We run robotics clubs in schools, and we need a new top-level kit: a radio-controlled motorcycle robot that pupils build themselves, drive from a phone and program over a USB type B cable. It should look like a long chopper and bank into its curves, but it must also stand by itself when parked. Plan on 5,000 a year. We own the kits, lend them out term after term and pay for every broken piece, so a club leader has to be able to swap anything with a screwdriver and a small spanner. It's a middle-priced product: not a throwaway toy, but no luxury either.

Parked upright, it has to go in a locker space of 480 x 250 x 200 mm, and it should weigh no more than 1.6 kg ready to run. It runs on AA cells at 6 V, because that's what schools have in the cupboard, and one set must last 1.5 hours of club driving. On fresh cells I want at least 0.6 m/s, and it should turn on a radius of 0.75 m or less so that it works in a classroom. It drives indoors, over carpet edges up to 5 mm high.

Pupils are rough. They'll lean a hand on the middle of it (count on 30 N) and pick the whole thing up by one side of the handlebar. Neither may break it. The structural pieces have to work with the kits we already own, which means M3 screws and holes on a 10 mm grid, so that pupils can take the bike apart and build something else.

---

**1. What the classroom loads come to**

- At the 1.6 kg limit, each axle carries about 8 N if they share it evenly. A 30 N hand on the deck adds 15 N, so I design each end for 23 N.
- Lifting by one side of the handlebar puts 16 N on one grip.
- A 5 mm carpet edge, a 0.75 m turning radius and standing unaided decide the running gear.

**2. Banking without falling over**

A true two-wheeler needs active balance and falls when the cells die. I use four wheels: a wide driven pair behind and a close pair in front, which still reads as a chopper.

The hull hangs between two servo axes. Each lies in the centre plane and slopes 30° down from the deck, one forward and one rearward. Turning a servo by 30° therefore rolls the hull by 30 x cos 30° = 26° and yaws that axle by 30 x sin 30° = 15°, so one motion gives both bank and steering.

- *Only the rear axis:* the front pair would roll with the hull and lift one wheel by 78 x sin 26° = 34 mm. The radius would be 318 / tan 15° = 1.2 m, which is too wide.
- *Both axes:* the controller turns steer to 1.08 times lean, so all four wheels stay down. The axles yaw in opposite senses by about 31° in all. With a wheelbase of about 318 mm, the radius is 318 / (2 tan 15.6°), just under 0.6 m.

**3. Servo joints without a second pivot**

Standard 40 x 20 mm servos with two ball bearings give 0.33 N m rated and 1.0 N m at stall. I estimate that the two together hold 0.17 N m at full lean.

The hand load is harder on them. 23 N at the front axle, about 67 mm ahead of the horn, bends the joint with 1.5 N m. An outer pivot would carry that, but it would need a second frame round each servo. Instead, a ring on the glass-filled nylon horn stands 0.3 mm off the servo case and bears on it under a knock. At the ring's 7.8 mm radius the centre screw then pulls 1,500 / 7.8 = 192 N, or 38 MPa in an M3. The price is some visible sag in fork and axle box.

Two steel yokes join each horn to the plates. The upper one has 4 mm holes for its M3 horn screws, which take up scatter in plates, posts and bends.

**4. A hull that is also a construction set**

A moulded shell would be stiffer, but one crack scraps it and pupils can build nothing else from it. I use 1.6 mm FR4 plates and strips with 3.3 mm holes on the 10 mm grid, joined by nickel-plated steel brackets.

- Deck and belly are the same 116 x 76 mm plate, turned 90° to each other. Nose and backrest rise at 60° and each holds a servo.
- Light brackets are 1.5 mm sheet, tapped M3. Three turns of thread save a nut at most joints.
- Motor brackets are 2.5 mm. A rear wheel with 11.5 N on it, 46 mm outboard of its brackets, puts 265 N mm into each. At a hole that is 51 MPa; in 1.5 mm sheet it would be 141 MPa, where soft DC01 starts to yield.
- Obtuse brackets are 2.5 mm as well. In 1.5 mm sheet a hand on the deck could bring them to that yield point; in 2.5 mm the same bending gives (1.5 / 2.5)² = 36% of the stress, about 50 MPa. The price is 16 g over the eight of them, and a handlebar 1 mm higher.
- The 60° slope makes the hull 34.6 mm deep, so its two posts are specials beside the kit's 35 mm ones. They are easily mixed up, so they need a mark, which isn't in the model yet.

**5. Wheels and drive**

On a 0.6 m radius, rear wheels 158 mm apart run at clearly different speeds and a solid axle would scrub. Each wheel therefore has its own 6 V gear motor: 120 rpm, 0.15 N m rated, 0.45 N m stall.

- Speed: 2 rev/s x 2π x 65 mm = 0.82 m/s.
- Rear wheel on a 5 mm edge: 4 N x 25 mm = 0.10 N m.
- Pushing the front wheels over it: 8 N x 19 / 33.7 = 4.5 N, or 0.15 N m per motor. That is right at the rating, for a moment only.

Rear rims sit on a 12 mm tapered hexagon, drawn home by one long screw. Front wheels run free on a fixed steel axle. Tyres are hollow rubber, which saves mass.

**6. Two packs, so that a stalled motor can't reset the steering**

Both servos can draw 3 A at stall and both motors 2.4 A. On one pack of AAs they would pull each other down. Four cells on the left feed the servos; four on the right feed motors and lamp. Each pack has a resettable fuse, and the controller and radio take the stronger pack. If servo current stays over 1 A for a second, the controller stops the servo pulses.

The holders hang outside the deck, where cells change without tools. Their rims stand about 10.5 mm above it, so 10 mm posts put the processor board's top at 11.6 mm and a USB plug passes over.

Motor leads cross the lean joint in wide loops. The carrier and steering leads share one releasable tie, as a plain one would have to be cut for each new steering servo. Every plug is keyed.

**7. Making, at 5,000 a year**

- *Plates, strips, wings:* FR4, drilled and routed by a board house. No tooling, and lengths are free.
- *Brackets and yokes:* DC01 from progressive dies. 40,000 obtuse and 50,000 square brackets a year pay for them. Each is one strip width with one bend.
- *Horns, wheel hubs:* moulded PA6-GF30, with draft.
- *Rims, front axle case and cap, battery holders:* moulded ABS. Rims need two slides for the tyre bed.
- *Tyres:* natural rubber, moulded round a loose core.
- *Front axle:* turned from hexagon bar.
- *Battery contacts:* stamped brass, nickel-plated, with coiled steel springs.
- *Circuit boards:* FR4, etched, placed and soldered.
- *Bought:* servos, gear motors, radio module, posts, spacers, screws, nuts, rivets, connectors, cable tie, cells.

**8. Order of building**

1. Deck with short strips, brackets and posts; then the belly with its lamp board.
2. Nose and backrest, each built round its servo, then each horn with its lower yoke.
3. Fork: lower plate, then upper plate with yoke and posts; the front axle slides in from the side on its brackets.
4. Axle box in the same way, with its two motors.
5. Battery holders, processor board, radio.
6. Handlebar with wings and the second motor driver.
7. Wheels, plugs, tie, cells.

For service, a wheel comes off with one screw, a motor with its brackets from the side, and a driver module by hand.

**9. Check against the brief**

- Locker space: met, 427 x 221 x 174 mm of 480 x 250 x 200 mm, even with the hull leaned 8°.
- Mass: estimated at 1.27 kg, possibly 1.4 kg once wheels and drives are weighed. Under 1.6 kg either way; to be weighed.
- 6 V from AA cells: met, four in series per pack.
- 1.5 hours: to be tested. I estimate 2 hours for the servo pack at 0.3 A. Its voltage dips under 4.8 V when both servos start hard, so the controller must start them gently. The motor pack's hours are still to be worked out.
- Speed: not shown under load. 120 rpm gives 0.82 m/s, so load and motor drivers may take 27% before it falls to 0.6 m/s; their share must be worked out.
- Turning radius: met, just under 0.6 m at full lean against 0.75 m.
- 5 mm edge: to be tested. The fork's tip and, at full lean, a battery holder stand only 12 to 13 mm above the floor, so 7 to 8 mm above the edge, and sag takes some of that. The push also needs a tyre friction of about 0.56. If it scrapes, I must limit the lean or shorten the fork's keel; if it slips, soften the tyres.
- Hand load: to be tested. Motor and obtuse brackets have margin, as has the front axle: 11.5 N x 21 mm is 20 MPa in its 5 mm journal, and the steel yields above 300. Horn and servo output are weak spots; their strength under the 192 N pull must be worked out first.
- Lifting by one grip: the handlebar plate sees 67 MPa, a fifth of FR4's 340 or so. Posts and wing brackets are to be calculated, and the whole path is to be tested.
- Stands unaided: met, on four wheels. With the power off only the servos' gears hold the hull upright; whether it creeps to one side is to be tested. If so, it needs a parking lock.
- M3 and 10 mm grid: met on plates and strips. Yokes and motor brackets are specials. The upper yokes' two rows of holes lie 8 mm apart and miss the grid, so one row must move by 2 mm.
- Repair with screwdriver and spanner: met for structure, wheels and drives; the steering servo's lead comes out of its tie by hand. A riveted battery contact misses: it means a new holder, and I have yet to ask the buyer if that will do.
- Phone and USB: the radio module is in, and the processor board keeps a place for the USB socket. Socket, circuit parts and software must still be added, then tested.
- Price: not costed; due before tooling is ordered.

There is no separate stop button; the power switch, not drawn here, is to stop all drives and needs a place within reach.

design.py (build123d, millimetres) builds the pieces and their assembly, and ends with product, the parts list, where each made piece names the folder of its shop programs. Its other words: bodies: what moves as one, the first standing still; joins: how the copies of a body hold; joints: a tree, each at 0 in the pose drawn; rolls: how it runs on the floor; cables: drawn only; order: each copy with the way it comes from, and how far; show: about six seconds of the product at work; along: threaded on before the wire is fixed; yearly: how many are made in a year; spec: the ratings, loads, sizes and flows of such a product; drives: what moves each axis. Part 1 of 2:

FILE: design.py
from copy import deepcopy
from math import asin, atan, atan2, cos, degrees, hypot, radians, sin, tan

from build123d import *


# ---- The kit's grid
PLATE = 1.6  # FR4 laminate
HOLE = 3.3  # clearance for M3
MARGIN = 3  # last hole to the edge
PLATE_CORNER = 1.5
BOARD_CORNER = 3
M3 = 3
M3_PITCH = 0.5
HEAD_D, HEAD_H = 6.9, 1.9  # truss head, JIS B 1111
NUT_AF, NUT_H = 5.5, 2.4  # ISO 4032
STUD = 6  # threaded end of a post
SHORT_POST, CPU_POST, RADIO_POST, BOX_POST, LONG_POST = 7, 10, 20, 30, 35  # on its posts the USB socket looks over the battery holder
MAIN_SPAN = (110, 70)  # plates, between their outermost holes
HANDLEBAR_SPAN = (110, 30)
BOX_SPAN = (70, 50)
LONG_SPAN = (70, 10)
SHORT_SPAN = (40, 10)
CROSS_SPAN = (50, 10)
FORK_STRIP_SPAN, FORK_KEEL_SPAN = 80, 90
WING_SPAN, WING_RISE, WING_EDGE = 80, 20, 3.7
WING_RAKE = 45

# ---- Brackets: holes and lengths count from the outer corner. The kit's are tapped straight through; three turns in steel hold about as much as the screw
SHEET, BEND_R = 1.5, 1  # the tips have the bend's radius
BRACKET_W, YOKE_W = 8, 18
FOOT, FOOT_HOLES = 20, (6, 11, 16)
LEG, LEG_HOLES = 26.5, (12.5, 17.5, 22.5)
MOUNT_SHEET, MOUNT_BEND_R, MOUNT_FOOT, MOUNT_HOLES = 2.5, 1.25, 22, (8, 18)  # the heavier bracket under motors and front axle; the obtuse one shares its sheet and bend
SLOPE = 60  # nose and backrest against the belly
WEDGE = 8  # fork and axle box lie flatter than their servo axes by this

# ---- Hull: origin in the middle of the deck's top, x to the rear
RAIL_Y = 35  # the row of holes that carries the obtuse brackets
STRIP_Y = 30
DECK_END, DECK_SIDE = MAIN_SPAN[1] / 2, MAIN_SPAN[0] / 2
KNEE_X = DECK_END + SHORT_SPAN[0] + FOOT_HOLES[0]  # where the deck's strips meet nose and backrest
SLANT = 40  # from there down to the belly
CHINE_X = KNEE_X - SLANT * cos(radians(SLOPE))
HULL_DEPTH = SLANT * sin(radians(SLOPE))  # the two posts in the hull have just this length, not the kit's 35
BELLY_Z = -PLATE - HULL_DEPTH
STRIP_TOP = 36  # top hole of nose and backrest above the knee
HULL_POSTS = [(-5, -35), (5, 35)]
HANDLEBAR_X = -80
HANDLEBAR_POST_X = -KNEE_X + FOOT_HOLES[2]
HANDLEBAR_Z = -PLATE + MOUNT_SHEET + NUT_H + LONG_POST
WING_BRACKETS, WING_PITCH = (20, 50), 29.8  # the wing's holes, and the brackets' distance along it
SPLAY = degrees(atan((FOOT_HOLES[2] - FOOT_HOLES[1]) / WING_PITCH))

# ---- Servo and gear motor: standard servo case, 40 x 20
CASE_L, CASE_W, CASE_UP, CASE_DOWN, CASE_AXIS = 40.4, 20, 10, 26.7, 10.2
LUG_L, LUG_T, LUG_HOLE = 56, 2.5, 3.4
LUG_X, LUG_Y = (-35, 15), (-5, 5)
CASE_MID = CASE_AXIS - CASE_L / 2
MOTOR_SHIFT = 3  # the motor's shaft stands this much nearer to the case's end than the servo's
CASE_SCREWS = [(CASE_MID + a * (CASE_L / 2 - 3.4), b * (CASE_W / 2 - 3.4)) for a in (-1, 1) for b in (-1, 1)]
CASE_SCREW_D, CASE_SCREW_L, CASE_SCREW_HEAD, CASE_SCREW_SEAT = 2, 20, 4, 1.6  # ISO 7045
SERVO_LEAD, MOTOR_LEAD = CASE_AXIS, CASE_AXIS - CASE_L - MOTOR_SHIFT  # the end where the lead comes out
COLLAR_D, COLLAR_H = 13, 1.6
GEAR_D, GEAR_H, GEAR_Z = 12, 3, CASE_UP - 6  # the output gear
LEAD_Z = 4 - CASE_DOWN
LUG_RIB, LUG_SLOT, LABEL = (6, 1.2, 3.5), 1.6, (15, 14, 0.3)
SPLINE_D, SPLINE_ROOT, SPLINE_TEETH, SPLINE_TOP = 5.9, 5.3, 25, 15.4  # 25T servo spline
SHAFT_D, SHAFT_FLAT, SHAFT_TOP = 6, 2.5, 22  # 6 mm D shaft
SERVO_Z = STRIP_TOP - 10 + LUG_X[0]  # the axis, a little down the slope from the knee
HORN_D, HORN_T, HORN_FLOOR, HORN_HUB_D = 32, 2.4, 1.4, 9.5
HORN_HOLES = [(x, y) for x in (-9.5, 9.5) for y in (-5, 5)]
NUT_SEAT, NUT_BOSS_D, NUT_POCKET = 1.8, 8.8, NUT_AF + 0.1
CRUSH_AF, CRUSH_R, CRUSH_TIP = 5.2, 0.3, 0.6  # each nut is pressed in between three crush ribs, which grip all sizes of ISO 4032
THRUST_BORE, THRUST_WALL, THRUST_GAP = COLLAR_D + 0.4, 1.1, 0.3  # under a knock or a hand's weight this ring bears on the servo's case, and spares the spline
THRUST_H = HORN_FLOOR + SPLINE_TOP - CASE_UP - THRUST_GAP
HORN_HUB_H = THRUST_H - COLLAR_H  # the hub's end runs as far off the servo's collar
CHEEK, CHEEK_PLAY = (22, 1.8, 1.2), 0.1  # two ribs on the horn's face lead and clock the yokes
YOKE_SLACK_HOLE = 4  # in the upper yoke's leg: it takes up the scatter of plates, posts and bends
HORN_FACE = 2 * PLATE + SPLINE_TOP + HORN_FLOOR

# ---- Fork and axle box: origin on the horn's face, x away from the hull
GAP = BOX_POST / 2  # inner faces of the two plates
FIRST_ROW = 18
YOKE_Z = GAP + PLATE + SHEET
YOKE_SHIFT = YOKE_Z * tan(radians(WEDGE))
YOKE_REACH = YOKE_Z / cos(radians(WEDGE))
AXLE_Z = -GAP + LEG_HOLES[1]
FRONT_AXLE_X, REAR_AXLE_X = FIRST_ROW + 20 - LUG_X[0], FIRST_ROW + 10 - LUG_X[0] + MOTOR_SHIFT
MOTOR_Y, AXLE_LUG_Y = 25 + MOUNT_HOLES[0], 5 + MOUNT_HOLES[0]
FRONT_TRACK, REAR_TRACK = 78, 158
AXLE_D, AXLE_AF, AXLE_TAP, AXLE_PLAY = 5, 6, 8, 0.1  # hexagon bar with two journals; its shoulders are shut in between case and cap
SHELL_WALL, SHELL_LUG_T, SHELL_SIDE, SHELL_BOSS_D = 1.6, 2, 19.5, 9
AXLE_SHOULDER = SHELL_SIDE - SHELL_WALL - AXLE_PLAY / 2
AXLE_SOCKET_D, AXLE_SOCKET_L = 10, 2.5
PEG_D, PEG_L = 2.4, 1.8  # two pegs on the cap find holes in the case's lugs
LEAD_IN = 0.3
SPACER_D, SPACER_L, END_PLAY = 10, 5, 0.3
DRAFT, SHUT_OFF = 1, 3  # on moulded walls, and where the mould's halves shut on each other
COVE, RIB_COVE = 0.8, 0.4  # inside corners of the small mouldings, about half their wall, and the roots of ribs
UP = (Align.CENTER, Align.CENTER, Align.MIN)

# ---- Wheels: axis z, the outer face toward +z
REAR_R, REAR_LUGS, REAR_WALL = 65, 15, 1.8
REAR_RIM_W, REAR_LIP_R, REAR_BED_R, REAR_BORE_R = 53, 38, 36.5, 34.3
REAR_SPOKES, REAR_WEB = 6, 2.6
REAR_COVE, REAR_STEP_COVE = 1.1, 0.6  # inside corners between walls, and at low steps
REAR_DISH = ((9, 7), (REAR_BORE_R + 1, 8.5))  # radius and height of the web at hub and barrel
REAR_RIDGE = (10, 16)  # height of a spoke's ridge there
REAR_GUSSET_T, REAR_GUSSET = 1.6, ((15, 9.4), (REAR_BORE_R, -19))  # behind each spoke: its thickness, and the two ends of its free edge
REAR_HUB = (-4, 11.5)  # its two ends
HEX_AF, HEX_L, HEX_PLAY = 12, 6, 0.02  # 12 mm model-car wheel hexagon; the screw draws its taper home
REAR_HUB_R, REAR_HUB_FLOOR, REAR_WELL_R = 8.6, 2, 6.3
GUIDE_D, GUIDE_T, GUIDE_Y, GUIDE_BORE = 24, 2, 45.5, 5
HEX_TOP = REAR_HUB[0] + HEX_L
GUIDE_L = REAR_TRACK / 2 + HEX_TOP - GUIDE_Y
GUIDE_SOCKET, SOCKET_GRIP = MOTOR_Y + SHAFT_TOP - GUIDE_Y, 0.09  # a push fit on the D shaft: so much under size at its floor, and the screw draws it home
FRONT_R, FRONT_BLOCKS, FRONT_WALL = 38.7, 40, 2
FRONT_RIM_W, FRONT_LIP_R, FRONT_BED_R, FRONT_BORE_R = 28, 30.3, 26.8, 24.9
FRONT_PAIRS, FRONT_SPOKE_W, FRONT_SPOKE_T = 5, 4.4, 2.2
FRONT_DOME = ((5, 8.5), (16, 12.8), (FRONT_BORE_R + 1, 9.5))  # radius and height of the spokes' face
FRONT_HUB_R, FRONT_HUB_TOP, FRONT_WELL_R, FRONT_HUB_BORE = 6, 9.5, 4, 5.25
FRONT_BEARING = (-12, 1)
FRONT_GUSSET_T, FRONT_GUSSET = 1.3, [(3.5, -7), (5.5, -7), (8.3, 2), (8.5, 9), (5, 7.5), (5, 0), (3.5, 0)]  # behind each fork of the spokes
LIP_T, BEAD_W, BEAD_GRIP = 2, 3, 0.8  # the beads are stretched by this, and hold three times what the tread can pull
AXLE_L = FRONT_TRACK + 2 * (FRONT_BEARING[1] + END_PLAY)
SHELL_BOSS_Y = FRONT_TRACK / 2 + FRONT_BEARING[0] - SPACER_L - END_PLAY

# ---- Tyres: sections from the crown to the bead as (radius, z, rounding), lugs as (along the tread, across it)
REAR_CARCASS = [(REAR_R - 4, 5, 26), (58.5, 21.5, 14), (51, 29.4, 9), (43, 29.4, 8), (REAR_LIP_R + 0.2, REAR_RIM_W / 2, 0)]
REAR_TREAD = [(REAR_R, 5.5, 28), (62.5, 23.5, 14), (55, 31.5, 7), (48.5, 31.5, 2), (45.5, 28.5, 0)]
REAR_ROOM = [(REAR_R - 4 - REAR_WALL, 4.8, 24), (56.8, 20.7, 12), (50.2, 27.6, 7), (43.5, 27.6, 4), (40.8, 25.6, 0)]
REAR_RIB = [(60, 8), (62.9, 8), (62.3, 13), (59, 13)]
REAR_SEAM, REAR_BEAD_RING = (REAR_R - 4, 0.7), (41, 28.1, 0.7)  # radius and size of the ridge round the crown; radius, z and rounding of the ring on each sidewall
MIDDLE_LUG = [(8.5, 9), (-0.5, 9), (-0.5, 6.5), (-8.5, -4), (-8.5, -9), (0.5, -9), (0.5, -6.5), (8.5, 4)]
SHOULDER_LUG, SHOULDER_TURN = [(-13.5, 12), (-4.5, 12), (4.5, 22), (4.5, 33), (-4.5, 33), (-4.5, 23)], 12
FRONT_CARCASS = [(FRONT_R - 1.3, 1, 0), (36.7, 14.6, 4), (FRONT_LIP_R + 0.2, 14.6, 0)]
FRONT_TREAD = [(FRONT_R, 1, 0), (38, 15.2, 3), (34, 15.2, 0), (33.2, 14, 0)]
FRONT_ROOM = [(FRONT_R - 1.3 - FRONT_WALL, 1, 0), (34.8, 12.4, 2), (32, 12.4, 0)]
INNER_BLOCK = [(1.8, 1.7), (-2.2, 1.7), (-5.4, 7.8), (-1.4, 7.8)]
OUTER_BLOCK, OUTER_BLOCK_TURN = [(-2, 9.2), (2, 9.2), (2, 16), (-2, 16)], 8
FRONT_RIB = 1.6

# ---- Battery holder for four AA cells (IEC R6): its back on z = 0, the cells along y
CELL_D, CELL_L, CELL_CAP, CELL_PITCH, CELL_Z = 14.3, 50.3, 1.2, 14.8, 8.7
HOLDER_W, HOLDER_L, HOLDER_H, HOLDER_WALL, HOLDER_FLOOR = 62, 59, 17, 1.4, 1.5
HOLDER_DRAFT = 0.5
HOLDER_LUGS, HOLDER_LUG_T = (79, 38), 2
HOLDER_STEPS, HOLDER_STEP = (8, 5), 0.2  # two steps along each side wall
HOLDER_WINDOW = (6, 3.5)  # in the back edge of the top wall
CONTACT_T, CONTACT_W, LINK_L, DIMPLE_D, DIMPLE_H = 0.4, 8, 23, 3.5, 0.3
TAG_L, TAG_HOLE = 5, 1.2
TERMINAL_L = CONTACT_W / 2 + TAG_L + 1.5
SLOT, SLOT_X = (1.2, 3), (-LINK_L / 2 - 1, LINK_L / 2 + 1)
EYELET_D, EYELET_WALL, EYELET_RIM, EYELET_SET, EYELET_HOLE = 2, 0.3, 3, 2.8, 2.1  # DIN 7340
HOLDER_END = HOLDER_L / 2 - HOLDER_WALL
CELL_X = [(k - 1.5) * CELL_PITCH for k in range(4)]
EYELETS = [(CELL_X[0], 1), (0, 1), (CELL_X[3], 1), (-CELL_PITCH, -1), (CELL_PITCH, -1)]  # the middle link is riveted, not hooked
SPRING_D, SPRING_WIRE, SPRING_COILS, SPRING_FREE = 5.6, 0.6, 2.5, 6.7  # 8 N and 0.03 ohm each
SEAT_TABS, SEAT_W, SEAT_L = 4, 1.2, 1.2  # lanced tabs stand in the spring's end coil, and take its side load
SEAT_R = round(((SPRING_D / 2 - SPRING_WIRE) ** 2 - (SEAT_W / 2) ** 2) ** 0.5 - CONTACT_T / 2, 2)
SPRING_L = 2 * (HOLDER_END - CONTACT_T) - DIMPLE_H - CELL_L
CELL_WAYS = [1, -1, 1, -1]  # where each cap points along y
CATCH_W, CATCH_GAP, CATCH_Z, CATCH_OVER = 2, 6, 15.5, 1.2  # two lips over each cell's shoulder; its cap passes between them
CATCH_L = CONTACT_T + DIMPLE_H + CELL_CAP + CATCH_OVER
CATCHES = [(x + a * (CATCH_GAP + CATCH_W) / 2, s) for x, s in zip(CELL_X, CELL_WAYS) for a in (-1, 1)]
GUARD_W, GUARD_L = 1.4, CONTACT_T + DIMPLE_H + 0.6  # a rib under each plus contact keeps a reversed cell off it

# ---- Circuit boards, with 2.54 mm pin headers: a connector is (x, y, turn), its row of pins along x before the turn
PITCH, PIN, PIN_HOLE = 2.54, 0.64, 1.0
PIN_GRIP = PIN - 0.04  # between a socket's contact springs
BAR_H, SOCKET_H, PLUG_H, PIN_TAIL, PIN_UP = 2.5, 8.5, 14, 2.8, 6
SHROUD_WALL, SHROUD_PLAY = 0.6, 0.1
KEYS = {3: (-1.5 * PITCH, 0.8, 1.6, 0.9), 2: (0, -PITCH / 2, 1.2, 1.6)}  # place and size of a plug's key: at the end of a three-way plug, on the side of a two-way one
KEY_PIN = 1  # in each row of a plug-in module this pin is clipped, and its socket is blanked
XH_PITCH, XH_SIZE, XH_PLUG = 2.5, (7.4, 5.75, 7), (5.7, 4.1, 8.5)  # JST XH
MODULE_SIZE, MODULE_PINS = (25, 24), [(-3.7, 9.7), (-3.7, -3)]
CPU_SIZE, CARRIER_SIZE, RADIO_BOARD_SIZE, LAMP_SIZE = (76, 56), (46, 46), (26, 46), (26, 56)
CARRIER_AT, RADIO_BOARD_AT, LAMP_AT = (-85, 0), (45, 0), (-20, -10)
CPU_MODULE, CARRIER_MODULE = (-16.5, 2, 90), (-6, 1.5, 0)
CPU_MOUNTS = [(-35, -25), (-35, 25), (35, -15), (35, 15)]
CARRIER_MOUNTS = [(20, -15), (20, 15)]
RADIO_MOUNTS = [(-10, -15), (-10, 15)]
LAMP_MOUNTS = [(5, -15), (5, 15)]
CPU_PORTS = {name: (4.2 * k - 2.4, -7.5, 90) for k, name in enumerate(("steer", "lean", "carrier", "radio"))}
CPU_PAIRS = {"left motor": (-14, -13.3, 0), "carrier power": (-22, 18, 0), "lamp": (-5, 18, 0)}
CPU_XH = {"left pack": (20, 11.8, 0), "right pack": (20, 19, 0), "radio power": (27.8, 18.4, 90)}
CARRIER_PORTS = {"carrier": (11, 2.5, 90)}
CARRIER_PAIRS = {"carrier power": (11, -7, 90), "right motor": (15.2, 5.5, 90)}
RADIO_PORTS = {"radio": (0.5, -9.5, 0)}
RADIO_XH = {"radio power": (8.8, -12.6, 90)}
LAMP_PAIRS = {"lamp": (-6, 0, 90)}
RADIO_SIZE, RADIO_AT, RADIO_PINS = (29, 19), (0.5, 4.5, 0), [(1.5, 7.62), (1.5, -7.62)]
RADIO_CAN = (13, 12, 2)
RADIO_PAD, RADIO_PAD_PITCH = (0.7, 0.9, 0.5), 1.3  # solder joints round the shield
WIRE = 1.4
TIE_AT, TIE_BUNDLE = (-36, -11, 32), 8
TIE_W, TIE_T, TIE_HEAD, TIE_TAIL, TIE_TAB = 4.8, 1.2, (5, 7.5, 3.6), 10, 3
TIE_RUN = 2.5  # the wires run straight this far to each side of the tie's middle

LEAN = 8
STEER_PER_LEAN = -1.08  # the controller always turns the two together, so that all four wheels stay on the floor
STEER = STEER_PER_LEAN * LEAN
LEAN_RANGE = 30
STEER_RANGE = abs(STEER_PER_LEAN) * LEAN_RANGE
NOSE_LIFT = 0.9


# ================================================================ laminate plates
def grid(span):
    """Holes along a plate: every 10 mm from both ends, and three at 5 mm in the middle."""
    return sorted({k - span / 2 for k in range(0, span + 1, 10)} | {-5, 0, 5})


def field(span):
    return [(x, y) for x in grid(span[0]) for y in grid(span[1])]


def outside(span):
    return span[0] + 2 * MARGIN, span[1] + 2 * MARGIN


def two_rows(span):
    return [(x - span / 2, y) for x in range(0, span + 1, 10) for y in (-5, 5)]


def laminate(size, holes, corner=PLATE_CORNER, pins=()):
    with BuildPart() as plate:
        with BuildSketch():
            RectangleRounded(*size, corner)
            if holes:
                with Locations(*holes):
                    Circle(HOLE / 2, mode=Mode.SUBTRACT)
            if pins:
                with Locations(*pins):
                    Circle(PIN_HOLE / 2, mode=Mode.SUBTRACT)
        extrude(amount=PLATE)
    return plate.part


def make_main_plate():
    return laminate(outside(MAIN_SPAN), field(MAIN_SPAN))


def make_handlebar_plate():
    return laminate(outside(HANDLEBAR_SPAN), field(HANDLEBAR_SPAN))


def make_box_plate():
    return laminate(outside(BOX_SPAN), field(BOX_SPAN))


def make_long_strip():
    return laminate(outside(LONG_SPAN), field(LONG_SPAN))


def make_short_strip():
    return laminate(outside(SHORT_SPAN), field(SHORT_SPAN))


def make_cross_strip():
    return laminate(outside(CROSS_SPAN), field(CROSS_SPAN))


def make_fork_strip():
    return laminate(outside((FORK_STRIP_SPAN, 10)), two_rows(FORK_STRIP_SPAN), BOARD_CORNER)


def make_fork_keel():
    return laminate(outside((FORK_KEEL_SPAN, 10)), two_rows(FORK_KEEL_SPAN), BOARD_CORNER)


WING_NOSE = [(k * cos(radians(WING_RAKE)), k * sin(radians(WING_RAKE))) for k in (10, 20, 30)]
WING_HOLES = WING_NOSE + [(u, v) for v, first in ((0, 0), (10, 20), (WING_RISE, 30)) for u in range(first, WING_SPAN + 1, 10)]


def make_wing():
    with BuildPart() as wing:
        with BuildSketch() as outline:
            Polygon((0, 0), (WING_SPAN, 0), (WING_SPAN, WING_RISE), (WING_RISE / tan(radians(WING_RAKE)), WING_RISE), align=None)
            offset(amount=WING_EDGE)
            with Locations(Location([c / 2 for c in WING_NOSE[2]], WING_RAKE)):  # the raked edge ends in a round ear
                SlotCenterToCenter(hypot(*WING_NOSE[2]), 2 * WING_EDGE)
            fillet(outline.vertices().sort_by_distance((WING_NOSE[2][0] + WING_EDGE, WING_RISE + WING_EDGE, 0))[0], 2)
            with Locations(*WING_HOLES):
                Circle(HOLE / 2, mode=Mode.SUBTRACT)
        extrude(amount=PLATE)
    return wing.part


# ================================================================ brackets
def bend_start(angle, sheet, radius):
    return (radius + sheet) / tan(radians(angle / 2))


def leg_plane(angle):
    return Plane((0, 0, 0), (cos(radians(angle)), 0, sin(radians(angle))), (sin(radians(angle)), 0, -cos(radians(angle))))


def bracket(angle, width, hole, foot, foot_holes, leg, leg_holes, sheet=SHEET, radius=BEND_R, leg_hole=None):
    """The outer corner is the y axis; the foot lies along +x on z = 0, and the leg stands at the inner angle to it."""
    start = bend_start(angle, sheet, radius)
    with BuildPart() as part:
        for plane, length, holes, d in ((Plane.XY, foot, foot_holes, hole), (leg_plane(angle), leg, leg_holes, leg_hole or hole)):
            with BuildSketch(plane) as flange:
                with Locations(((start + length) / 2, 0)):
                    Rectangle(length - start, width)
                fillet(flange.vertices().group_by(Axis.X)[-1], radius)
                with Locations(*holes):
                    Circle(d / 2, mode=Mode.SUBTRACT)
            extrude(amount=sheet)
        with BuildSketch(Plane.XZ):
            with Locations((start, radius + sheet)):
                Circle(radius + sheet)
                Circle(radius, mode=Mode.SUBTRACT)
            Polygon((0, 0), (start, 0), (start, radius + sheet), (start * cos(radians(angle)), start * sin(radians(angle))), align=None, mode=Mode.INTERSECT)
        extrude(amount=width / 2, both=True)
    return part.part


def row(places, across=(0,)):
    return [(x, y) for x in places for y in across]


YOKE_LEG = YOKE_REACH - HORN_HOLES[-1][0] + 4
YOKE_LEG_HOLES = row([YOKE_REACH - HORN_HOLES[-1][0]], LUG_Y)
OBTUSE = (180 - SLOPE, BRACKET_W, M3, FOOT, row(FOOT_HOLES), FOOT, row(FOOT_HOLES), MOUNT_SHEET, MOUNT_BEND_R)
SQUARE = (90, BRACKET_W, M3, FOOT, row(FOOT_HOLES), LEG, row(LEG_HOLES))
MOUNT = (90, BRACKET_W, M3, MOUNT_FOOT, row(MOUNT_HOLES), LEG, row(LEG_HOLES[::2]), MOUNT_SHEET, MOUNT_BEND_R)
UPPER_YOKE = (90 + WEDGE, YOKE_W, HOLE, FIRST_ROW - YOKE_SHIFT + 4, row([FIRST_ROW - YOKE_SHIFT - 8, FIRST_ROW - YOKE_SHIFT], (-5, 0, 5)), YOKE_LEG, YOKE_LEG_HOLES, SHEET, BEND_R, YOKE_SLACK_HOLE)
LOWER_YOKE = (90 - WEDGE, YOKE_W, HOLE, FIRST_ROW + YOKE_SHIFT + 4, row([FIRST_ROW + YOKE_SHIFT - 10, FIRST_ROW + YOKE_SHIFT], (-5, 0, 5)), YOKE_LEG, YOKE_LEG_HOLES)


def make_obtuse_bracket():
    return bracket(*OBTUSE)


def make_square_bracket():
    return bracket(*SQUARE)


def make_motor_bracket():
    return bracket(*MOUNT)


def make_upper_yoke():
    return bracket(*UPPER_YOKE)


def make_lower_yoke():
    return bracket(*LOWER_YOKE)


# ================================================================ horn, wheel hub, front axle
def level(part, z):
    """The edges that lie at this height."""
    return part.edges().filter_by(lambda edge: all(abs((edge @ t).Z - z) < 0.01 for t in (0, 0.3, 0.6, 1)))


def spline_points(play=0):
    return [Vector((SPLINE_ROOT if k % 2 else SPLINE_D) / 2 + play, 0).rotate(Axis.Z, 180 * k / SPLINE_TEETH) for k in range(2 * SPLINE_TEETH)]


def make_horn():
    with BuildPart() as boss:  # one for each nut
        with BuildSketch(Plane.XZ) as section:
            r, end, slope = NUT_BOSS_D / 2, NUT_SEAT + NUT_H, tan(radians(DRAFT))
            Polygon((0, -end), (r - end * slope, -end), (r - HORN_T * slope, -HORN_T), (r + COVE, -HORN_T), (r + COVE, -HORN_FLOOR), (0, -HORN_FLOOR), align=None)
            fillet(section.vertices().sort_by_distance((r, -HORN_T, 0))[0], COVE)
        revolve(axis=Axis.Z)
    with BuildPart() as crush_rib:  # its pointed end leads the nut in
        with BuildSketch(Plane.XZ):
            tip = LEAD_IN - NUT_SEAT - NUT_H
            Polygon((0, tip), (CRUSH_R, tip + CRUSH_TIP), (CRUSH_R, -NUT_SEAT), (0, -NUT_SEAT), align=None)
        revolve(axis=Axis.Z)
    with BuildPart() as horn:
        with BuildSketch():
            Circle(HORN_D / 2)
        extrude(amount=-HORN_T, taper=DRAFT)
        with BuildSketch():
            Circle(HORN_HUB_D / 2)
        extrude(amount=-HORN_HUB_H, taper=DRAFT)
        with BuildSketch(Plane.XZ):  # thrust ring
            bore, lean = THRUST_BORE / 2, 0.05
            Polygon((bore, -THRUST_H), (bore + THRUST_WALL, -THRUST_H), (bore + THRUST_WALL + lean, -1), (bore - lean, -1), align=None)
        revolve(axis=Axis.Z)
        fillet(level(horn, -HORN_T).sort_by(SortBy.RADIUS)[:-1], COVE)
        with Locations(*HORN_HOLES):
            add(boss.part)
        with BuildSketch():
            with GridLocations(0, YOKE_W + 2 * CHEEK_PLAY + CHEEK[1], 1, 2):
                SlotOverall(*CHEEK[:2])
        extrude(amount=CHEEK[2], taper=15)
        for depth, length, flare in ((NUT_SEAT, NUT_H, 0), (NUT_SEAT + NUT_H - LEAD_IN, LEAD_IN, 15)):  # nut pockets and their lead-ins
            with BuildSketch(Plane.XY.offset(-depth)):
                with Locations(*HORN_HOLES):
                    RegularPolygon(NUT_POCKET / 2, 6, major_radius=False)
            extrude(amount=-length, taper=-flare, mode=Mode.SUBTRACT)
        with Locations(*HORN_HOLES):
            with PolarLocations(CRUSH_AF / 2 + CRUSH_R, 3, 30):
                add(crush_rib.part)
        with BuildSketch(Plane.XY.offset(-HORN_FLOOR)):
            Polygon(*spline_points(0.02), align=None)
        extrude(amount=-HORN_HUB_H, mode=Mode.SUBTRACT)
        with Locations((0, 0), *HORN_HOLES):
            Hole(HOLE / 2)
    return horn.part


def make_wheel_hub():
    """The kit's motor guide: a flange on the motor's D shaft, and a hollow hexagon that reaches into the rim."""
    stem = GUIDE_L - HEX_L - GUIDE_T
    with BuildPart() as hub:
        with BuildSketch():
            Circle(GUIDE_D / 2)
        extrude(amount=GUIDE_T, taper=DRAFT)
        with BuildSketch(Plane.XY.offset(GUIDE_T)):
            RegularPolygon(HEX_AF / 2 + stem * tan(radians(0.6)), 6, major_radius=False)
        extrude(amount=stem + HEX_L, taper=0.6)
        fillet(hub.edges().filter_by_position(Axis.Z, GUIDE_T + 1, GUIDE_L - 1), REAR_COVE + 0.1)
        chamfer(level(hub, GUIDE_L), REAR_STEP_COVE)  # it leads into the rim's socket, and clears that one's rounded floor
        fillet(level(hub, GUIDE_T).filter_by(lambda edge: not edge.is_closed), 1)
        with BuildSketch(Plane.XY.offset(GUIDE_L)):
            Circle(GUIDE_BORE / 2)
        extrude(amount=GUIDE_SOCKET + 2.5 - GUIDE_L, taper=0.6, mode=Mode.SUBTRACT)
        with BuildSketch(Plane.XY.offset(GUIDE_SOCKET)):
            Circle((SHAFT_D - SOCKET_GRIP) / 2)
            with Locations((SHAFT_FLAT + (SHAFT_D - SOCKET_GRIP) / 2, 0)):
                Rectangle(SHAFT_D, SHAFT_D, mode=Mode.SUBTRACT)
        extrude(amount=-GUIDE_SOCKET, taper=-0.5, mode=Mode.SUBTRACT)
        Cone(SHAFT_D / 2 + 0.6, SHAFT_FLAT - 0.1, 1.2, align=UP, mode=Mode.SUBTRACT)  # lead-in
        Hole(HOLE / 2)
    return hub.part


def axle_shell(depth, boss):
    """Half of the front axle's case, with a motor's outline: its lugs lie on z = 0, and it closes at z = depth."""
    floor = depth - SHELL_WALL
    with BuildPart() as shell:
        with BuildSketch():
            with Locations((CASE_MID, 0)):
                RectangleRounded(LUG_L + 2, CASE_W, 3)
        extrude(amount=SHELL_LUG_T, taper=DRAFT)
        with BuildSketch():
            with Locations((CASE_MID, 0)):
                RectangleRounded(CASE_L, CASE_W, 3)
        extrude(amount=depth, taper=DRAFT)
        with BuildSketch():
            with Locations((CASE_MID, 0)):
                RectangleRounded(CASE_L - 2 * SHELL_WALL, CASE_W - 2 * SHELL_WALL, 2 * COVE)
        extrude(amount=floor, taper=DRAFT, mode=Mode.SUBTRACT)
        with BuildSketch(Plane.XY.offset(depth)):
            Circle(SHELL_BOSS_D / 2)
        extrude(amount=boss - depth, taper=DRAFT)
        with BuildSketch(Plane.XY.offset(floor)):
            Circle(AXLE_SOCKET_D / 2)
        extrude(amount=-AXLE_SOCKET_L, taper=DRAFT)
        fillet(level(shell, floor) + level(shell, depth).filter_by(lambda edge: edge.is_closed), COVE)
        for z, length, flare in ((floor, AXLE_SOCKET_L, 0), (floor - AXLE_SOCKET_L + LEAD_IN, LEAD_IN, 45)):  # the hexagon's socket and its lead-in
            with BuildSketch(Plane.XY.offset(z)):
                RegularPolygon((AXLE_AF + AXLE_PLAY) / 2, 6, major_radius=False)
            extrude(amount=-length, taper=-flare, mode=Mode.SUBTRACT)
        Hole((AXLE_D + AXLE_PLAY) / 2)
        with Locations(*row(LUG_X, LUG_Y)):
            Hole(HOLE / 2)
    return shell.part


SHELL_SPLIT = AXLE_LUG_Y + SHELL_LUG_T


def make_axle_case():
    with BuildPart() as case:
        add(axle_shell(SHELL_SIDE + SHELL_SPLIT, SHELL_BOSS_Y + SHELL_SPLIT))
        with Locations(*row(LUG_X)):
            Hole((PEG_D + AXLE_PLAY) / 2)
    return case.part


def make_axle_cap():
    with BuildPart() as cap:
        add(axle_shell(SHELL_SIDE - SHELL_SPLIT, SHELL_BOSS_Y - SHELL_SPLIT))
        with BuildSketch():
            with Locations(*row(LUG_X)):
                Circle(PEG_D / 2)
        extrude(amount=-PEG_L, taper=DRAFT)
        chamfer(cap.edges().group_by(Axis.Z)[0], LEAD_IN)
    return cap.part


AXLE_DRILL, AXLE_CHAMFER = AXLE_TAP + 2, 0.3


def make_front_axle():
    with BuildPart() as axle:
        Cylinder(AXLE_D / 2, AXLE_L)
        chamfer(axle.edges().filter_by(GeomType.CIRCLE), AXLE_CHAMFER)
        with BuildSketch():
            RegularPolygon(AXLE_AF / 2, 6, major_radius=False)
        extrude(amount=AXLE_SHOULDER, both=True)
        for end in (Plane.XY, Plane.YX):
            with Locations(end.offset(AXLE_L / 2)):
                Hole(M3 / 2, AXLE_TAP)
                Hole((M3 - M3_PITCH) / 2, AXLE_DRILL)
    return axle.part


# ================================================================ wheels
def drum_points(width, lip, bed):
    """Section of a rim from outside: the tyre's bed, with a lip at each end."""
    half = [(bed, width / 2 - LIP_T), (lip + 0.03, width / 2 - LIP_T + 0.15), (lip, width / 2 - 0.4), (lip - 0.4, width / 2), (0, width / 2)]
    return half + [(r, -z) for r, z in half[::-1]]


def bore_points(bore, floor, end):
    """Section of a rim's hollow from z = floor out to z = end, with draft and a chamfer at its mouth."""
    side = 1 if end > floor else -1
    mouth = bore + abs(end - floor) * tan(radians(DRAFT))
    return [(0, floor), (bore, floor), (mouth, end - side * 0.4), (mouth + 0.4, end), (0, end)][::side]


def radial(angle, r):
    """The plane square to a radius of a wheel: x along the tread, y along the axle."""
    out = Vector(1, 0, 0).rotate(Axis.Z, angle)
    return Plane(out * r, out.rotate(Axis.Z, 90), out)


def rear_dish(drop):
    """All that lies under the rear rim's face, lowered by drop: a cone with six faceted ridges."""
    (hub_r, hub_z), (edge_r, edge_z) = REAR_DISH
    with BuildPart() as dish:
        with BuildSketch(Plane.XZ):
            Polygon((0, -REAR_RIM_W), (edge_r, -REAR_RIM_W), (edge_r, edge_z - drop), (hub_r, hub_z - drop), (0, hub_z - drop), align=None)
        revolve(axis=Axis.Z)
        for k in range(REAR_SPOKES):
            for r, top, crest, foot in ((hub_r - 3, REAR_RIDGE[0], 1.5, 8), (edge_r + 1, REAR_RIDGE[1], 3, 15)):
                with BuildSketch(radial(360 * k / REAR_SPOKES, r)):
                    rise = (foot - crest) * 0.8
                    Polygon((-foot, top - drop - rise), (foot, top - drop - rise), (crest, top - drop), (-crest, top - drop), align=None)
            loft()
        Cylinder(edge_r, 2 * REAR_RIM_W, mode=Mode.INTERSECT)
    return dish.part


def along_web(hollow, radius):
    """The edges in which the rear rim's web meets hub or barrel, at about this radius."""
    return hollow.edges().filter_by(lambda edge: all(abs(hypot(p.X, p.Y) - radius) < 0.5 and HEX_TOP < p.Z < REAR_RIDGE[1] + 1 for p in edge.positions((0, 0.5, 1))))


def make_rear_rim():
    low, top = REAR_HUB
    face, back = rear_dish(0), rear_dish(REAR_WEB)
    with BuildPart() as hub:
        with BuildSketch(Plane.XZ):
            Polygon((0, low), (REAR_HUB_R - 0.2, low), (REAR_HUB_R, REAR_DISH[0][1] - 1), (REAR_HUB_R - 0.1, top), (0, top), align=None)
        revolve(axis=Axis.Z)
    with BuildPart() as outer_hollow:
        with BuildSketch(Plane.XZ):
            Polygon(*bore_points(REAR_BORE_R, REAR_DISH[0][1] - 1, REAR_RIM_W / 2), align=None)
        revolve(axis=Axis.Z)
        add([face, hub.part], mode=Mode.SUBTRACT)
        fillet(along_web(outer_hollow, REAR_BORE_R), REAR_COVE)
        fillet(along_web(outer_hollow, REAR_HUB_R) - level(outer_hollow, top), REAR_STEP_COVE)
    with BuildPart() as gussets:
        with BuildSketch(Plane.XY.offset(REAR_RIDGE[1])):
            with PolarLocations(REAR_BORE_R - 8, REAR_SPOKES):
                Rectangle(30, REAR_GUSSET_T)
        extrude(amount=-REAR_RIM_W, taper=0.5)
        with BuildSketch(Plane.XZ):
            (near, root), (far, tip) = REAR_GUSSET
            Polygon((0, -REAR_RIM_W), (REAR_R, -REAR_RIM_W), (REAR_R, tip), (far + 1, tip), (near, root), (near - 1, REAR_RIM_W), (0, REAR_RIM_W), align=None)
        revolve(axis=Axis.Z, mode=Mode.SUBTRACT)
    with BuildPart() as inner_hollow:
        with BuildSketch(Plane.XZ):
            Polygon(*bore_points(REAR_BORE_R - 0.5, REAR_RIDGE[1], -REAR_RIM_W / 2), align=None)
        revolve(axis=Axis.Z)
        add(back, mode=Mode.INTERSECT)
        add(hub.part, mode=Mode.SUBTRACT)
        fillet(along_web(inner_hollow, REAR_BORE_R - 0.5), REAR_COVE)
        fillet(along_web(inner_hollow, REAR_HUB_R) - level(inner_hollow, REAR_DISH[0][1] - 1), REAR_COVE)
        add(gussets.part, mode=Mode.SUBTRACT)
        fillet(inner_hollow.edges(Select.NEW).filter_by(lambda edge: edge.length > REAR_GUSSET_T), RIB_COVE)
    with BuildPart() as socket:
        with BuildSketch(Plane.XY.offset(low)):
            RegularPolygon((HEX_AF + HEX_PLAY) / 2, 6, major_radius=False)
        extrude(amount=HEX_L, taper=0.6)
        fillet(socket.edges().group_by(Axis.Z)[1], REAR_COVE)
        fillet(level(socket, HEX_TOP), REAR_STEP_COVE)
    with BuildPart() as rim:
        with BuildSketch(Plane.XZ):
            Polygon(*drum_points(REAR_RIM_W, REAR_LIP_R, REAR_BED_R), align=None)
        revolve(axis=Axis.Z)
        add([outer_hollow.part, inner_hollow.part], mode=Mode.SUBTRACT)
        with BuildSketch():  # a window between each two spokes
            with PolarLocations(0, REAR_SPOKES, 180 / REAR_SPOKES):
                Polygon((24, -2), (REAR_BORE_R - 1.2, -4.5), (REAR_BORE_R - 1.2, 4.5), (24, 2), align=None)
        extrude(amount=REAR_RIM_W, both=True, mode=Mode.SUBTRACT)
        with BuildSketch(Plane.XY.offset(HEX_TOP + REAR_HUB_FLOOR)):
            Circle(REAR_WELL_R - 0.3)
        extrude(amount=top - low, taper=-DRAFT, mode=Mode.SUBTRACT)
        fillet(level(rim, HEX_TOP + REAR_HUB_FLOOR), REAR_COVE)
        add(socket.part, mode=Mode.SUBTRACT)
        Hole(HOLE / 2)
    return rim.part


def ring(section, root):
    """A solid of revolution, alike on both sides of z = 0: its section is corners (radius, z, rounding), closed at the radius root."""
    corners = [(r, -z, bend) for r, z, bend in section[::-1]] + section
    with BuildPart() as solid:
        with BuildSketch(Plane.XZ) as sketch:
            Polygon((root, -section[-1][1]), *[c[:2] for c in corners], (root, section[-1][1]), align=None)
            for r, z, bend in corners:
                if bend:
                    fillet(sketch.vertices().sort_by_distance((r, z, 0))[0], bend)
        revolve(axis=Axis.Z)
    return solid.part


def tyre(carcass, room, width, lip, bed, tread):
    """A hollow tyre whose beads grip the rim's bed inside its lips."""
    inside = width / 2 - LIP_T
    skin, hollow = ring(carcass, bed - BEAD_GRIP), ring(room, room[-1][0] - 0.5)
    with BuildPart() as part:
        add(skin)
        add(tread)
        add(hollow, mode=Mode.SUBTRACT)
        with BuildSketch(Plane.XZ):
            neck = inside - BEAD_W + 1
            Polygon((0, -neck), (room[-1][0] - 2.5, -neck), (room[-1][0] - 0.5, -room[-1][1]), (room[-1][0] - 0.5, room[-1][1]), (room[-1][0] - 2.5, neck), (0, neck), align=None)
            for side in (1, -1):  # the lips' room
                Polygon(*[(r, side * z) for r, z in [(0, inside), (bed, inside), (lip + 0.1, inside + 0.15), (lip + 0.2, width / 2 + 2), (0, width / 2 + 2)][::side]], align=None)
        revolve(axis=Axis.Z, mode=Mode.SUBTRACT)
    return part.part


def lugs(outlines, envelope, root, count):
    """Outlines (along the tread, across it), each with its turn, cut from the tread's envelope and set round the tyre."""
    shapes = []
    for outline, turn in outlines:
        with BuildPart() as lug:
            with BuildSketch(radial(turn + 90, root)):
                Polygon(*outline, align=None)
            extrude(amount=REAR_R, dir=radial(turn + 90, root).z_dir)
            add(envelope, mode=Mode.INTERSECT)
        shapes += [deepcopy(lug.part).rotate(Axis.Z, 360 * (k + 0.25) / count) for k in range(count)]
    return shapes


def make_rear_tyre():
    opposite = [(-t, -z) for t, z in SHOULDER_LUG]
    tread = lugs([(MIDDLE_LUG, 0), (SHOULDER_LUG, SHOULDER_TURN), (opposite, -SHOULDER_TURN)], ring(REAR_TREAD, 43), 40, REAR_LUGS)
    with BuildPart() as ribs:
        with BuildSketch(Plane.XZ):
            Polygon(*REAR_RIB, align=None)
            with Locations(REAR_BEAD_RING[:2]):
                Circle(REAR_BEAD_RING[2])
            mirror(about=Plane.XZ)
            with Locations((REAR_SEAM[0], 0)):
                Rectangle(REAR_SEAM[1], REAR_SEAM[1])
        revolve(axis=Axis.Z)
    return tyre(REAR_CARCASS, REAR_ROOM, REAR_RIM_W, REAR_LIP_R, REAR_BED_R, tread + ribs.solids())


def make_front_tyre():
    other = lambda outline: [(t, -z) for t, z in outline[::-1]]
    envelope = ring(FRONT_TREAD, 33)
    tread = lugs([(INNER_BLOCK, 0), (other(INNER_BLOCK), 0), (OUTER_BLOCK, -OUTER_BLOCK_TURN), (other(OUTER_BLOCK), -OUTER_BLOCK_TURN)], envelope, 30, FRONT_BLOCKS)
    with BuildPart() as rib:
        Cylinder(FRONT_R, FRONT_RIB)
        Cylinder(FRONT_R - 2, FRONT_RIB, mode=Mode.SUBTRACT)
    return tyre(FRONT_CARCASS, FRONT_ROOM, FRONT_RIM_W, FRONT_LIP_R, FRONT_BED_R, tread + rib.solids())


def make_front_rim():
    low, seat = FRONT_BEARING
    with BuildPart() as gussets:
        with BuildSketch(Plane.XY.offset(FRONT_HUB_TOP)):
            with PolarLocations(FRONT_HUB_R + 1, FRONT_PAIRS):
                Rectangle(8, FRONT_GUSSET_T)
        extrude(amount=low - FRONT_HUB_TOP, taper=0.6)
        with BuildSketch(Plane.YZ):
            Polygon(*FRONT_GUSSET, align=None)
        revolve(axis=Axis.Z, mode=Mode.INTERSECT)
    with BuildPart() as rim:
        with BuildSketch(Plane.XZ):  # the dome that the spokes are cut from
            with BuildLine():
                face = ThreePointArc(*FRONT_DOME)
                back = ThreePointArc(*[(r, z - FRONT_SPOKE_T) for r, z in FRONT_DOME])
                Line(face @ 0, back @ 0)
                Line(face @ 1, back @ 1)
            make_face()
        revolve(axis=Axis.Z)
        with BuildSketch():  # five pairs of spokes; neighbours run together near the hub
            with PolarLocations(0, FRONT_PAIRS, 180 / FRONT_PAIRS):
                Polygon((3, 0.4), (27, 2.8), (27, 2.8 + FRONT_SPOKE_W), (3, 0.4 + FRONT_SPOKE_W), align=None)
                Polygon((3, -0.4 - FRONT_SPOKE_W), (27, -2.8 - FRONT_SPOKE_W), (27, -2.8), (3, -0.4), align=None)
        extrude(amount=FRONT_RIM_W, mode=Mode.INTERSECT)
        with BuildSketch(Plane.XZ):
            Polygon(*drum_points(FRONT_RIM_W, FRONT_LIP_R, FRONT_BED_R), align=None)
            for side in (1, -1):
                Polygon(*bore_points(FRONT_BORE_R, FRONT_DOME[2][1] - 0.4, side * FRONT_RIM_W / 2), align=None, mode=Mode.SUBTRACT)
            bore = FRONT_HUB_BORE / 2
            mouth = bore + (seat - low) * tan(radians(0.6))
            Polygon((mouth, low + 0.4), (mouth + 0.4, low), (bore + 2, low), (bore + 2.2, seat - 3), (FRONT_HUB_R - 0.2, seat - 1), (FRONT_HUB_R, FRONT_HUB_TOP - 1.6),
                    (FRONT_HUB_R - 0.05, FRONT_HUB_TOP), (FRONT_WELL_R + 0.15, FRONT_HUB_TOP), (FRONT_WELL_R - 0.05, seat), (bore, seat), align=None)
        revolve(axis=Axis.Z)
        add(gussets.part)
    return rim.part


# ================================================================ battery holder
def catch_room():
    """The room under the holder's lips, open through its back. On its three free sides steel shuts on steel; the fourth is the end wall."""
    with BuildPart() as room:
        for x, s in CATCHES:
            for drop in (0, CATCH_Z):
                free, wall = drop * tan(radians(SHUT_OFF)), drop * tan(radians(HOLDER_DRAFT + 0.1))
                with BuildSketch(Plane.XY.offset(CATCH_Z - drop)):
                    with Locations((x, s * (HOLDER_END + (wall - free - CATCH_L) / 2))):
                        Rectangle(CATCH_W + 2 * free, CATCH_L + 0.2 + free + wall)
            loft(ruled=True)
    return room.part


def holder_window():
    with BuildPart() as window:
        with BuildSketch(Plane.XY.offset(HOLDER_WINDOW[1])):
            with Locations((0, HOLDER_END + HOLDER_WALL / 2)):
                Rectangle(HOLDER_WINDOW[0], 2 * HOLDER_WALL)
        extrude(amount=-HOLDER_WINDOW[1], taper=-SHUT_OFF)
    return window.part


def make_battery_holder():
    lean = tan(radians(HOLDER_DRAFT))
    room, window = catch_room(), holder_window()
    with BuildPart() as holder:
        with BuildSketch():
            RectangleRounded(HOLDER_W + 2 * CELL_Z * lean, HOLDER_L + 2 * CELL_Z * lean, 2)
        extrude(amount=HOLDER_H, taper=HOLDER_DRAFT)
        for k, height in enumerate(HOLDER_STEPS, 1):
            with BuildSketch():
                Rectangle(HOLDER_W + 2 * (CELL_Z * lean + k * HOLDER_STEP), HOLDER_L - 4 - k)
            extrude(amount=height, taper=HOLDER_DRAFT)
        with BuildSketch():
            RectangleRounded(*HOLDER_LUGS, 2.5)
        extrude(amount=HOLDER_LUG_T, taper=DRAFT)
        with BuildSketch(Plane.XY.offset(HOLDER_H)):
            wall = HOLDER_WALL - (HOLDER_H - CELL_Z) * lean
            RectangleRounded(HOLDER_W - 2 * wall, HOLDER_L - 2 * wall, COVE + 0.3)
        extrude(amount=HOLDER_FLOOR - HOLDER_H, taper=HOLDER_DRAFT, mode=Mode.SUBTRACT)
        fillet(level(holder, HOLDER_FLOOR), COVE)
        with BuildSketch(Plane.XY.offset(HOLDER_FLOOR)):  # ribs between the cells
            with GridLocations(CELL_PITCH, 0, 3, 1):
                Rectangle(1.2, 36)
        extrude(amount=4, taper=DRAFT)
        floor = holder.faces().sort_by_distance((CELL_X[0], 0, HOLDER_FLOOR))[0]
        fillet(floor.inner_wires().edges(), RIB_COVE)
        with BuildSketch(Plane.XY.offset(HOLDER_FLOOR)):  # under the contacts the outer two run on, and brace the end walls against the springs
            with GridLocations(2 * CELL_PITCH, 0, 2, 1):
                Rectangle(1.1, HOLDER_L - HOLDER_WALL)
        extrude(amount=CELL_Z - CONTACT_W / 2 - 0.2 - HOLDER_FLOOR, taper=DRAFT)
        with BuildSketch(Plane.XY.offset(HOLDER_FLOOR)):
            with Locations(*[(x, s * (HOLDER_END + (0.5 - GUARD_L) / 2)) for x, s in zip(CELL_X, CELL_WAYS)]):
                Rectangle(GUARD_W, GUARD_L + 0.5)
        extrude(amount=CELL_Z - CONTACT_W / 2 - 0.2 - HOLDER_FLOOR, taper=DRAFT)
        for x, s in CATCHES:
            with BuildSketch(Plane.YZ.offset(x)):
                lip = [(-0.5, CATCH_Z), (CATCH_L, CATCH_Z), (CATCH_L, CATCH_Z + 0.6), (CATCH_L - 1, HOLDER_H), (-0.5, HOLDER_H)]
                Polygon(*[(s * (HOLDER_END - y), z) for y, z in lip[::-s]], align=None)
            extrude(amount=CATCH_W / 2, both=True)
        add([room, window], mode=Mode.SUBTRACT)
        with BuildSketch(Plane.XZ.offset(-HOLDER_L / 2)):  # a notch pinches the two leads, and takes their pull
            with Locations((0, HOLDER_H)):
                Trapezoid(2 * WIRE - 0.2, 7, 92)
        extrude(amount=HOLDER_WALL + 1, both=True, mode=Mode.SUBTRACT)
        with Locations(*[(x, HOLDER_END, CELL_Z) for x in SLOT_X]):  # slots beside the middle link
            Box(SLOT[0], 4 * HOLDER_WALL, SLOT[1], mode=Mode.SUBTRACT)
        with Locations(*row((-DECK_END, DECK_END), (-15, -5, 5, 15))):
            Hole(HOLE / 2)
        for x, side in EYELETS:
            with Locations(Plane((x, side * HOLDER_END, CELL_Z), z_dir=(0, side, 0))):
                Cylinder(EYELET_HOLE / 2, 4 * HOLDER_WALL, mode=Mode.SUBTRACT)
    return holder.part


def seat_tabs(x):
    """Each tab's root, with its x pointing away from the spring's axis."""
    return [Pos(x, 0) * Rot(0, 0, 360 * (k + 0.5) / SEAT_TABS) * Pos(SEAT_R, 0) for k in range(SEAT_TABS)]


def with_seat(blank, x):
    with BuildPart() as contact:
        add(blank)
        with Locations(*seat_tabs(x)):
            Box(SEAT_L, SEAT_W, CONTACT_T, align=(Align.MIN, Align.CENTER, Align.MIN), mode=Mode.SUBTRACT)
            Box(CONTACT_T, SEAT_W, CONTACT_T / 2 + SEAT_L, align=UP)
    return contact.part


def make_contact_link():
    """Joins two cells: a dimple for the one's cap, a seat for the other's spring."""
    top = DIMPLE_D / 2
    with BuildPart() as link:
        with BuildSketch():
            RectangleRounded(LINK_L, CONTACT_W, 1)
            Circle(EYELET_HOLE / 2, mode=Mode.SUBTRACT)
        extrude(amount=CONTACT_T)
        with Locations((CELL_PITCH / 2, 0, CONTACT_T + DIMPLE_H / 2)):
            Cone(top + DIMPLE_H, top, DIMPLE_H)
        with Locations((CELL_PITCH / 2, 0, DIMPLE_H / 2)):
            Cone(top + DIMPLE_H, top, DIMPLE_H, mode=Mode.SUBTRACT)
    return with_seat(link.part, -CELL_PITCH / 2)


def make_terminal():
    with BuildPart() as terminal:
        with BuildSketch():
            with Locations((0, (TERMINAL_L - CONTACT_W) / 2)):
                RectangleRounded(CONTACT_W, TERMINAL_L, 1)
            Circle(EYELET_HOLE / 2, mode=Mode.SUBTRACT)
            with Locations((0, TAG_L)):  # the lead's end is soldered into this hole before the terminal goes into the holder
                Circle(TAG_HOLE / 2, mode=Mode.SUBTRACT)
        extrude(amount=CONTACT_T)
    return terminal.part


def make_spring_terminal():
    return with_seat(make_terminal(), 0)


def make_cell_spring():
    with BuildPart() as spring:
        with BuildSketch():
            Circle(SPRING_D / 2)
            Circle(SPRING_D / 2 - SPRING_WIRE, mode=Mode.SUBTRACT)
        extrude(amount=SPRING_L)
    return spring.part


# ================================================================ circuit boards, bare
def spot(at):
    return Location(at[:2], at[2])


def pins(at, count, pitch=PITCH):
    return [tuple((spot(at) * Pos((k - (count - 1) / 2) * pitch, 0)).position)[:2] for k in range(count)]


def sockets(at, rows=MODULE_PINS):
    """The two rows of six that a plug-in module stands on."""
    return [(*tuple((spot(at) * Pos(*r)).position)[:2], at[2]) for r in rows]


def pin_holes(rows=(), ports={}, pairs={}, xh={}):
    return [p for places, count, pitch in ((rows, 6, PITCH), (ports.values(), 3, PITCH), (pairs.values(), 2, PITCH), (xh.values(), 2, XH_PITCH)) for at in places for p in pins(at, count, pitch)]


def border(size):
    """The 5 mm row of holes along a board's edges."""
    a, b = [int(s / 2 - MARGIN) for s in size]
    return [(x, y) for x in range(-a, a + 1, 5) for y in range(-b, b + 1, 5) if abs(x) == a or abs(y) == b]


MODULE_ROWS = [(x, -y, 0) for x, y in MODULE_PINS]  # the module is plugged in with its parts facing down

CPU_HOLES = [(x, y) for x, y in border(CPU_SIZE) if not (y > 0 and 0 <= x <= 15)]  # the USB socket stands there
CARRIER_HOLES = border(CARRIER_SIZE)
RADIO_HOLES = [(x, y) for x, y in border(RADIO_BOARD_SIZE) if x == RADIO_MOUNTS[0][0] or abs(y) == 20]


def make_processor_board():
    return laminate(CPU_SIZE, CPU_HOLES, BOARD_CORNER, pin_holes(sockets(CPU_MODULE), CPU_PORTS, CPU_PAIRS, CPU_XH))


def make_driver_carrier():
    return laminate(CARRIER_SIZE, CARRIER_HOLES, BOARD_CORNER, pin_holes(sockets(CARRIER_MODULE), CARRIER_PORTS, CARRIER_PAIRS))


def make_driver_module():
    return laminate(MODULE_SIZE, [], 0.5, pin_holes(MODULE_ROWS))


def make_radio_carrier():
    return laminate(RADIO_BOARD_SIZE, RADIO_HOLES, BOARD_CORNER, pin_holes(sockets(RADIO_AT, RADIO_PINS), RADIO_PORTS, xh=RADIO_XH))


def make_lamp_board():
    return laminate(LAMP_SIZE, LAMP_MOUNTS, BOARD_CORNER, pin_holes(pairs=LAMP_PAIRS))


# ================================================================ bought parts
def make_screw(length):
    with BuildPart() as screw:
        with BuildSketch(Plane.XZ):
            with BuildLine():
                Polyline((0, HEAD_H), (0, -length), (M3 / 2 - 0.3, -length), (M3 / 2, 0.3 - length), (M3 / 2, 0), (HEAD_D / 2, 0), (HEAD_D / 2, 0.4))
                TangentArc((0, HEAD_H), (HEAD_D / 2, 0.4), tangent=(1, 0))
            make_face()
        revolve(axis=Axis.Z)
        with Locations((0, 0, 0.6)):  # cross recess
            Box(3, 0.7, HEAD_H, align=UP, mode=Mode.SUBTRACT)
            Box(0.7, 3, HEAD_H, align=UP, mode=Mode.SUBTRACT)
    return screw.part


def make_nut():
    with BuildPart() as nut:
        with BuildSketch():
            RegularPolygon(NUT_AF / 2, 6, major_radius=False)
        extrude(amount=NUT_H)
        with BuildSketch(Plane.XZ):
            Polygon((M3 / 2, 0), (2.7, 0), (3.3, 0.4), (3.3, NUT_H - 0.4), (2.7, NUT_H), (M3 / 2, NUT_H), align=None)
        revolve(axis=Axis.Z, mode=Mode.INTERSECT)
    return nut.part


def post_tap(length):
    return min(6, length - 1.5)


def make_post(length):
    with BuildPart() as post:
        with BuildSketch():
            RegularPolygon(NUT_AF / 2, 6, major_radius=False)
        extrude(amount=length)
        with Locations((0, 0, length)):
            Cylinder(M3 / 2, STUD, align=UP)
        Cylinder(M3 / 2, post_tap(length), align=UP, mode=Mode.SUBTRACT)
    return post.part


def unit_case(shaft, lead_x, shift=0):
    """Three-part case with two lugs, whose underside is z = 0; the output stands on the z axis."""
    mid = CASE_MID - shift
    with BuildPart() as case:
        with BuildSketch(Plane.XY.offset(-CASE_DOWN)):
            with Locations((mid, 0)):
                RectangleRounded(CASE_L, CASE_W, 1.5)
        extrude(amount=CASE_DOWN + CASE_UP)
        chamfer(case.faces().sort_by(Axis.Z)[0].edges(), 0.8)
        for z in (-2, 5 - CASE_DOWN):  # seams
            with BuildSketch(Plane.XY.offset(z)):
                with Locations((mid, 0)):
                    Rectangle(CASE_L + 1, CASE_W + 1)
                    RectangleRounded(CASE_L - 0.5, CASE_W - 0.5, 1.25, mode=Mode.SUBTRACT)
            extrude(amount=0.3, mode=Mode.SUBTRACT)
        with BuildSketch():
            with Locations((mid, 0)):
                RectangleRounded(LUG_L, CASE_W - 1, 2)
            with Locations(*row([x - shift for x in LUG_X], LUG_Y)):
                Circle(LUG_HOLE / 2, mode=Mode.SUBTRACT)
            with Locations(*row([mid + a * LUG_L / 2 for a in (-1, 1)], LUG_Y)):
                Rectangle(LUG_L - LUG_X[1] + LUG_X[0], LUG_SLOT, mode=Mode.SUBTRACT)
        extrude(amount=LUG_T)
        with BuildSketch(Plane.XZ):  # a rib on each lug
            with Locations((mid, LUG_T)):
                Trapezoid(CASE_L + 2 * LUG_RIB[0], LUG_RIB[2], degrees(atan(LUG_RIB[2] / LUG_RIB[0])), align=(Align.CENTER, Align.MIN))
        extrude(amount=LUG_RIB[1] / 2, both=True)
        with Locations((mid - CASE_L / 4, 0, CASE_UP - LABEL[2])):  # the label's recess
            Box(*LABEL, align=UP, mode=Mode.SUBTRACT)
        with Locations((0, 0, CASE_UP)):
            Cylinder(COLLAR_D / 2, COLLAR_H, align=UP)
            Cylinder(shaft / 2 + 0.05, 2 * (CASE_UP - GEAR_Z), mode=Mode.SUBTRACT)
        with Locations((0, 0, GEAR_Z + GEAR_H / 2)):
            Cylinder(GEAR_D / 2 + 0.3, GEAR_H + 0.2, mode=Mode.SUBTRACT)
        with Locations(*[Plane.YX.offset(CASE_DOWN) * Pos(y, x - shift) for x, y in CASE_SCREWS]):
            CounterBoreHole(CASE_SCREW_D / 2, CASE_SCREW_HEAD / 2 + 0.2, CASE_SCREW_SEAT, CASE_SCREW_SEAT + CASE_SCREW_L + 1.5)
        with Locations((lead_x, 0, LEAD_Z - 1.5)):  # the lead's grommet
            Box(2, 6, 3)
    return case.part


def make_servo_case():
    return unit_case(SPLINE_D, SERVO_LEAD)


def make_case_screw():
    with BuildPart() as screw:
        Cylinder(CASE_SCREW_HEAD / 2, CASE_SCREW_SEAT, align=UP)
        fillet(screw.edges().sort_by(Axis.Z)[-1], 0.8)
        with Locations((0, 0, -CASE_SCREW_L)):
            Cylinder(CASE_SCREW_D / 2, CASE_SCREW_L, align=UP)
        with Locations((0, 0, CASE_SCREW_SEAT)):  # cross recess
            Box(2.2, 0.5, 2, mode=Mode.SUBTRACT)
            Box(0.5, 2.2, 2, mode=Mode.SUBTRACT)
    return screw.part


def make_servo_output():
    with BuildPart() as output:
        with Locations((0, 0, GEAR_Z)):
            Cylinder(GEAR_D / 2, GEAR_H, align=UP)
            Cylinder(SPLINE_D / 2, CASE_UP + COLLAR_H - GEAR_Z, align=UP)
        with BuildSketch(Plane.XY.offset(CASE_UP + COLLAR_H)):
            Polygon(*spline_points(), align=None)
        extrude(amount=SPLINE_TOP - CASE_UP - COLLAR_H)
        with Locations((0, 0, SPLINE_TOP)):
            Hole(M3 / 2, 6)
    return output.part


def make_motor_case():
    return unit_case(SHAFT_D, MOTOR_LEAD, MOTOR_SHIFT)


def make_motor_shaft():
    with BuildPart() as shaft:
        with Locations((0, 0, GEAR_Z)):
            Cylinder(GEAR_D / 2, GEAR_H, align=UP)
            Cylinder(SHAFT_D / 2, SHAFT_TOP - GEAR_Z, align=UP)
        with Locations((SHAFT_FLAT + SHAFT_D / 2, 0, CASE_UP + COLLAR_H + 0.5)):
            Box(SHAFT_D, SHAFT_D, SHAFT_TOP, align=UP, mode=Mode.SUBTRACT)
        with Locations((0, 0, SHAFT_TOP)):
            Hole(M3 / 2, 8)
    return shaft.part


def make_spacer():
    with BuildPart() as spacer:
        Cylinder(SPACER_D / 2, SPACER_L, align=UP)
        Hole(AXLE_D / 2 + 0.15)
    return spacer.part


def make_cell():
    with BuildPart() as cell:
        Cylinder(CELL_D / 2, CELL_L - CELL_CAP, align=UP)
        chamfer(cell.edges().filter_by(GeomType.CIRCLE), 0.4)
        Cylinder(2.55, CELL_L, align=UP)
    return cell.part
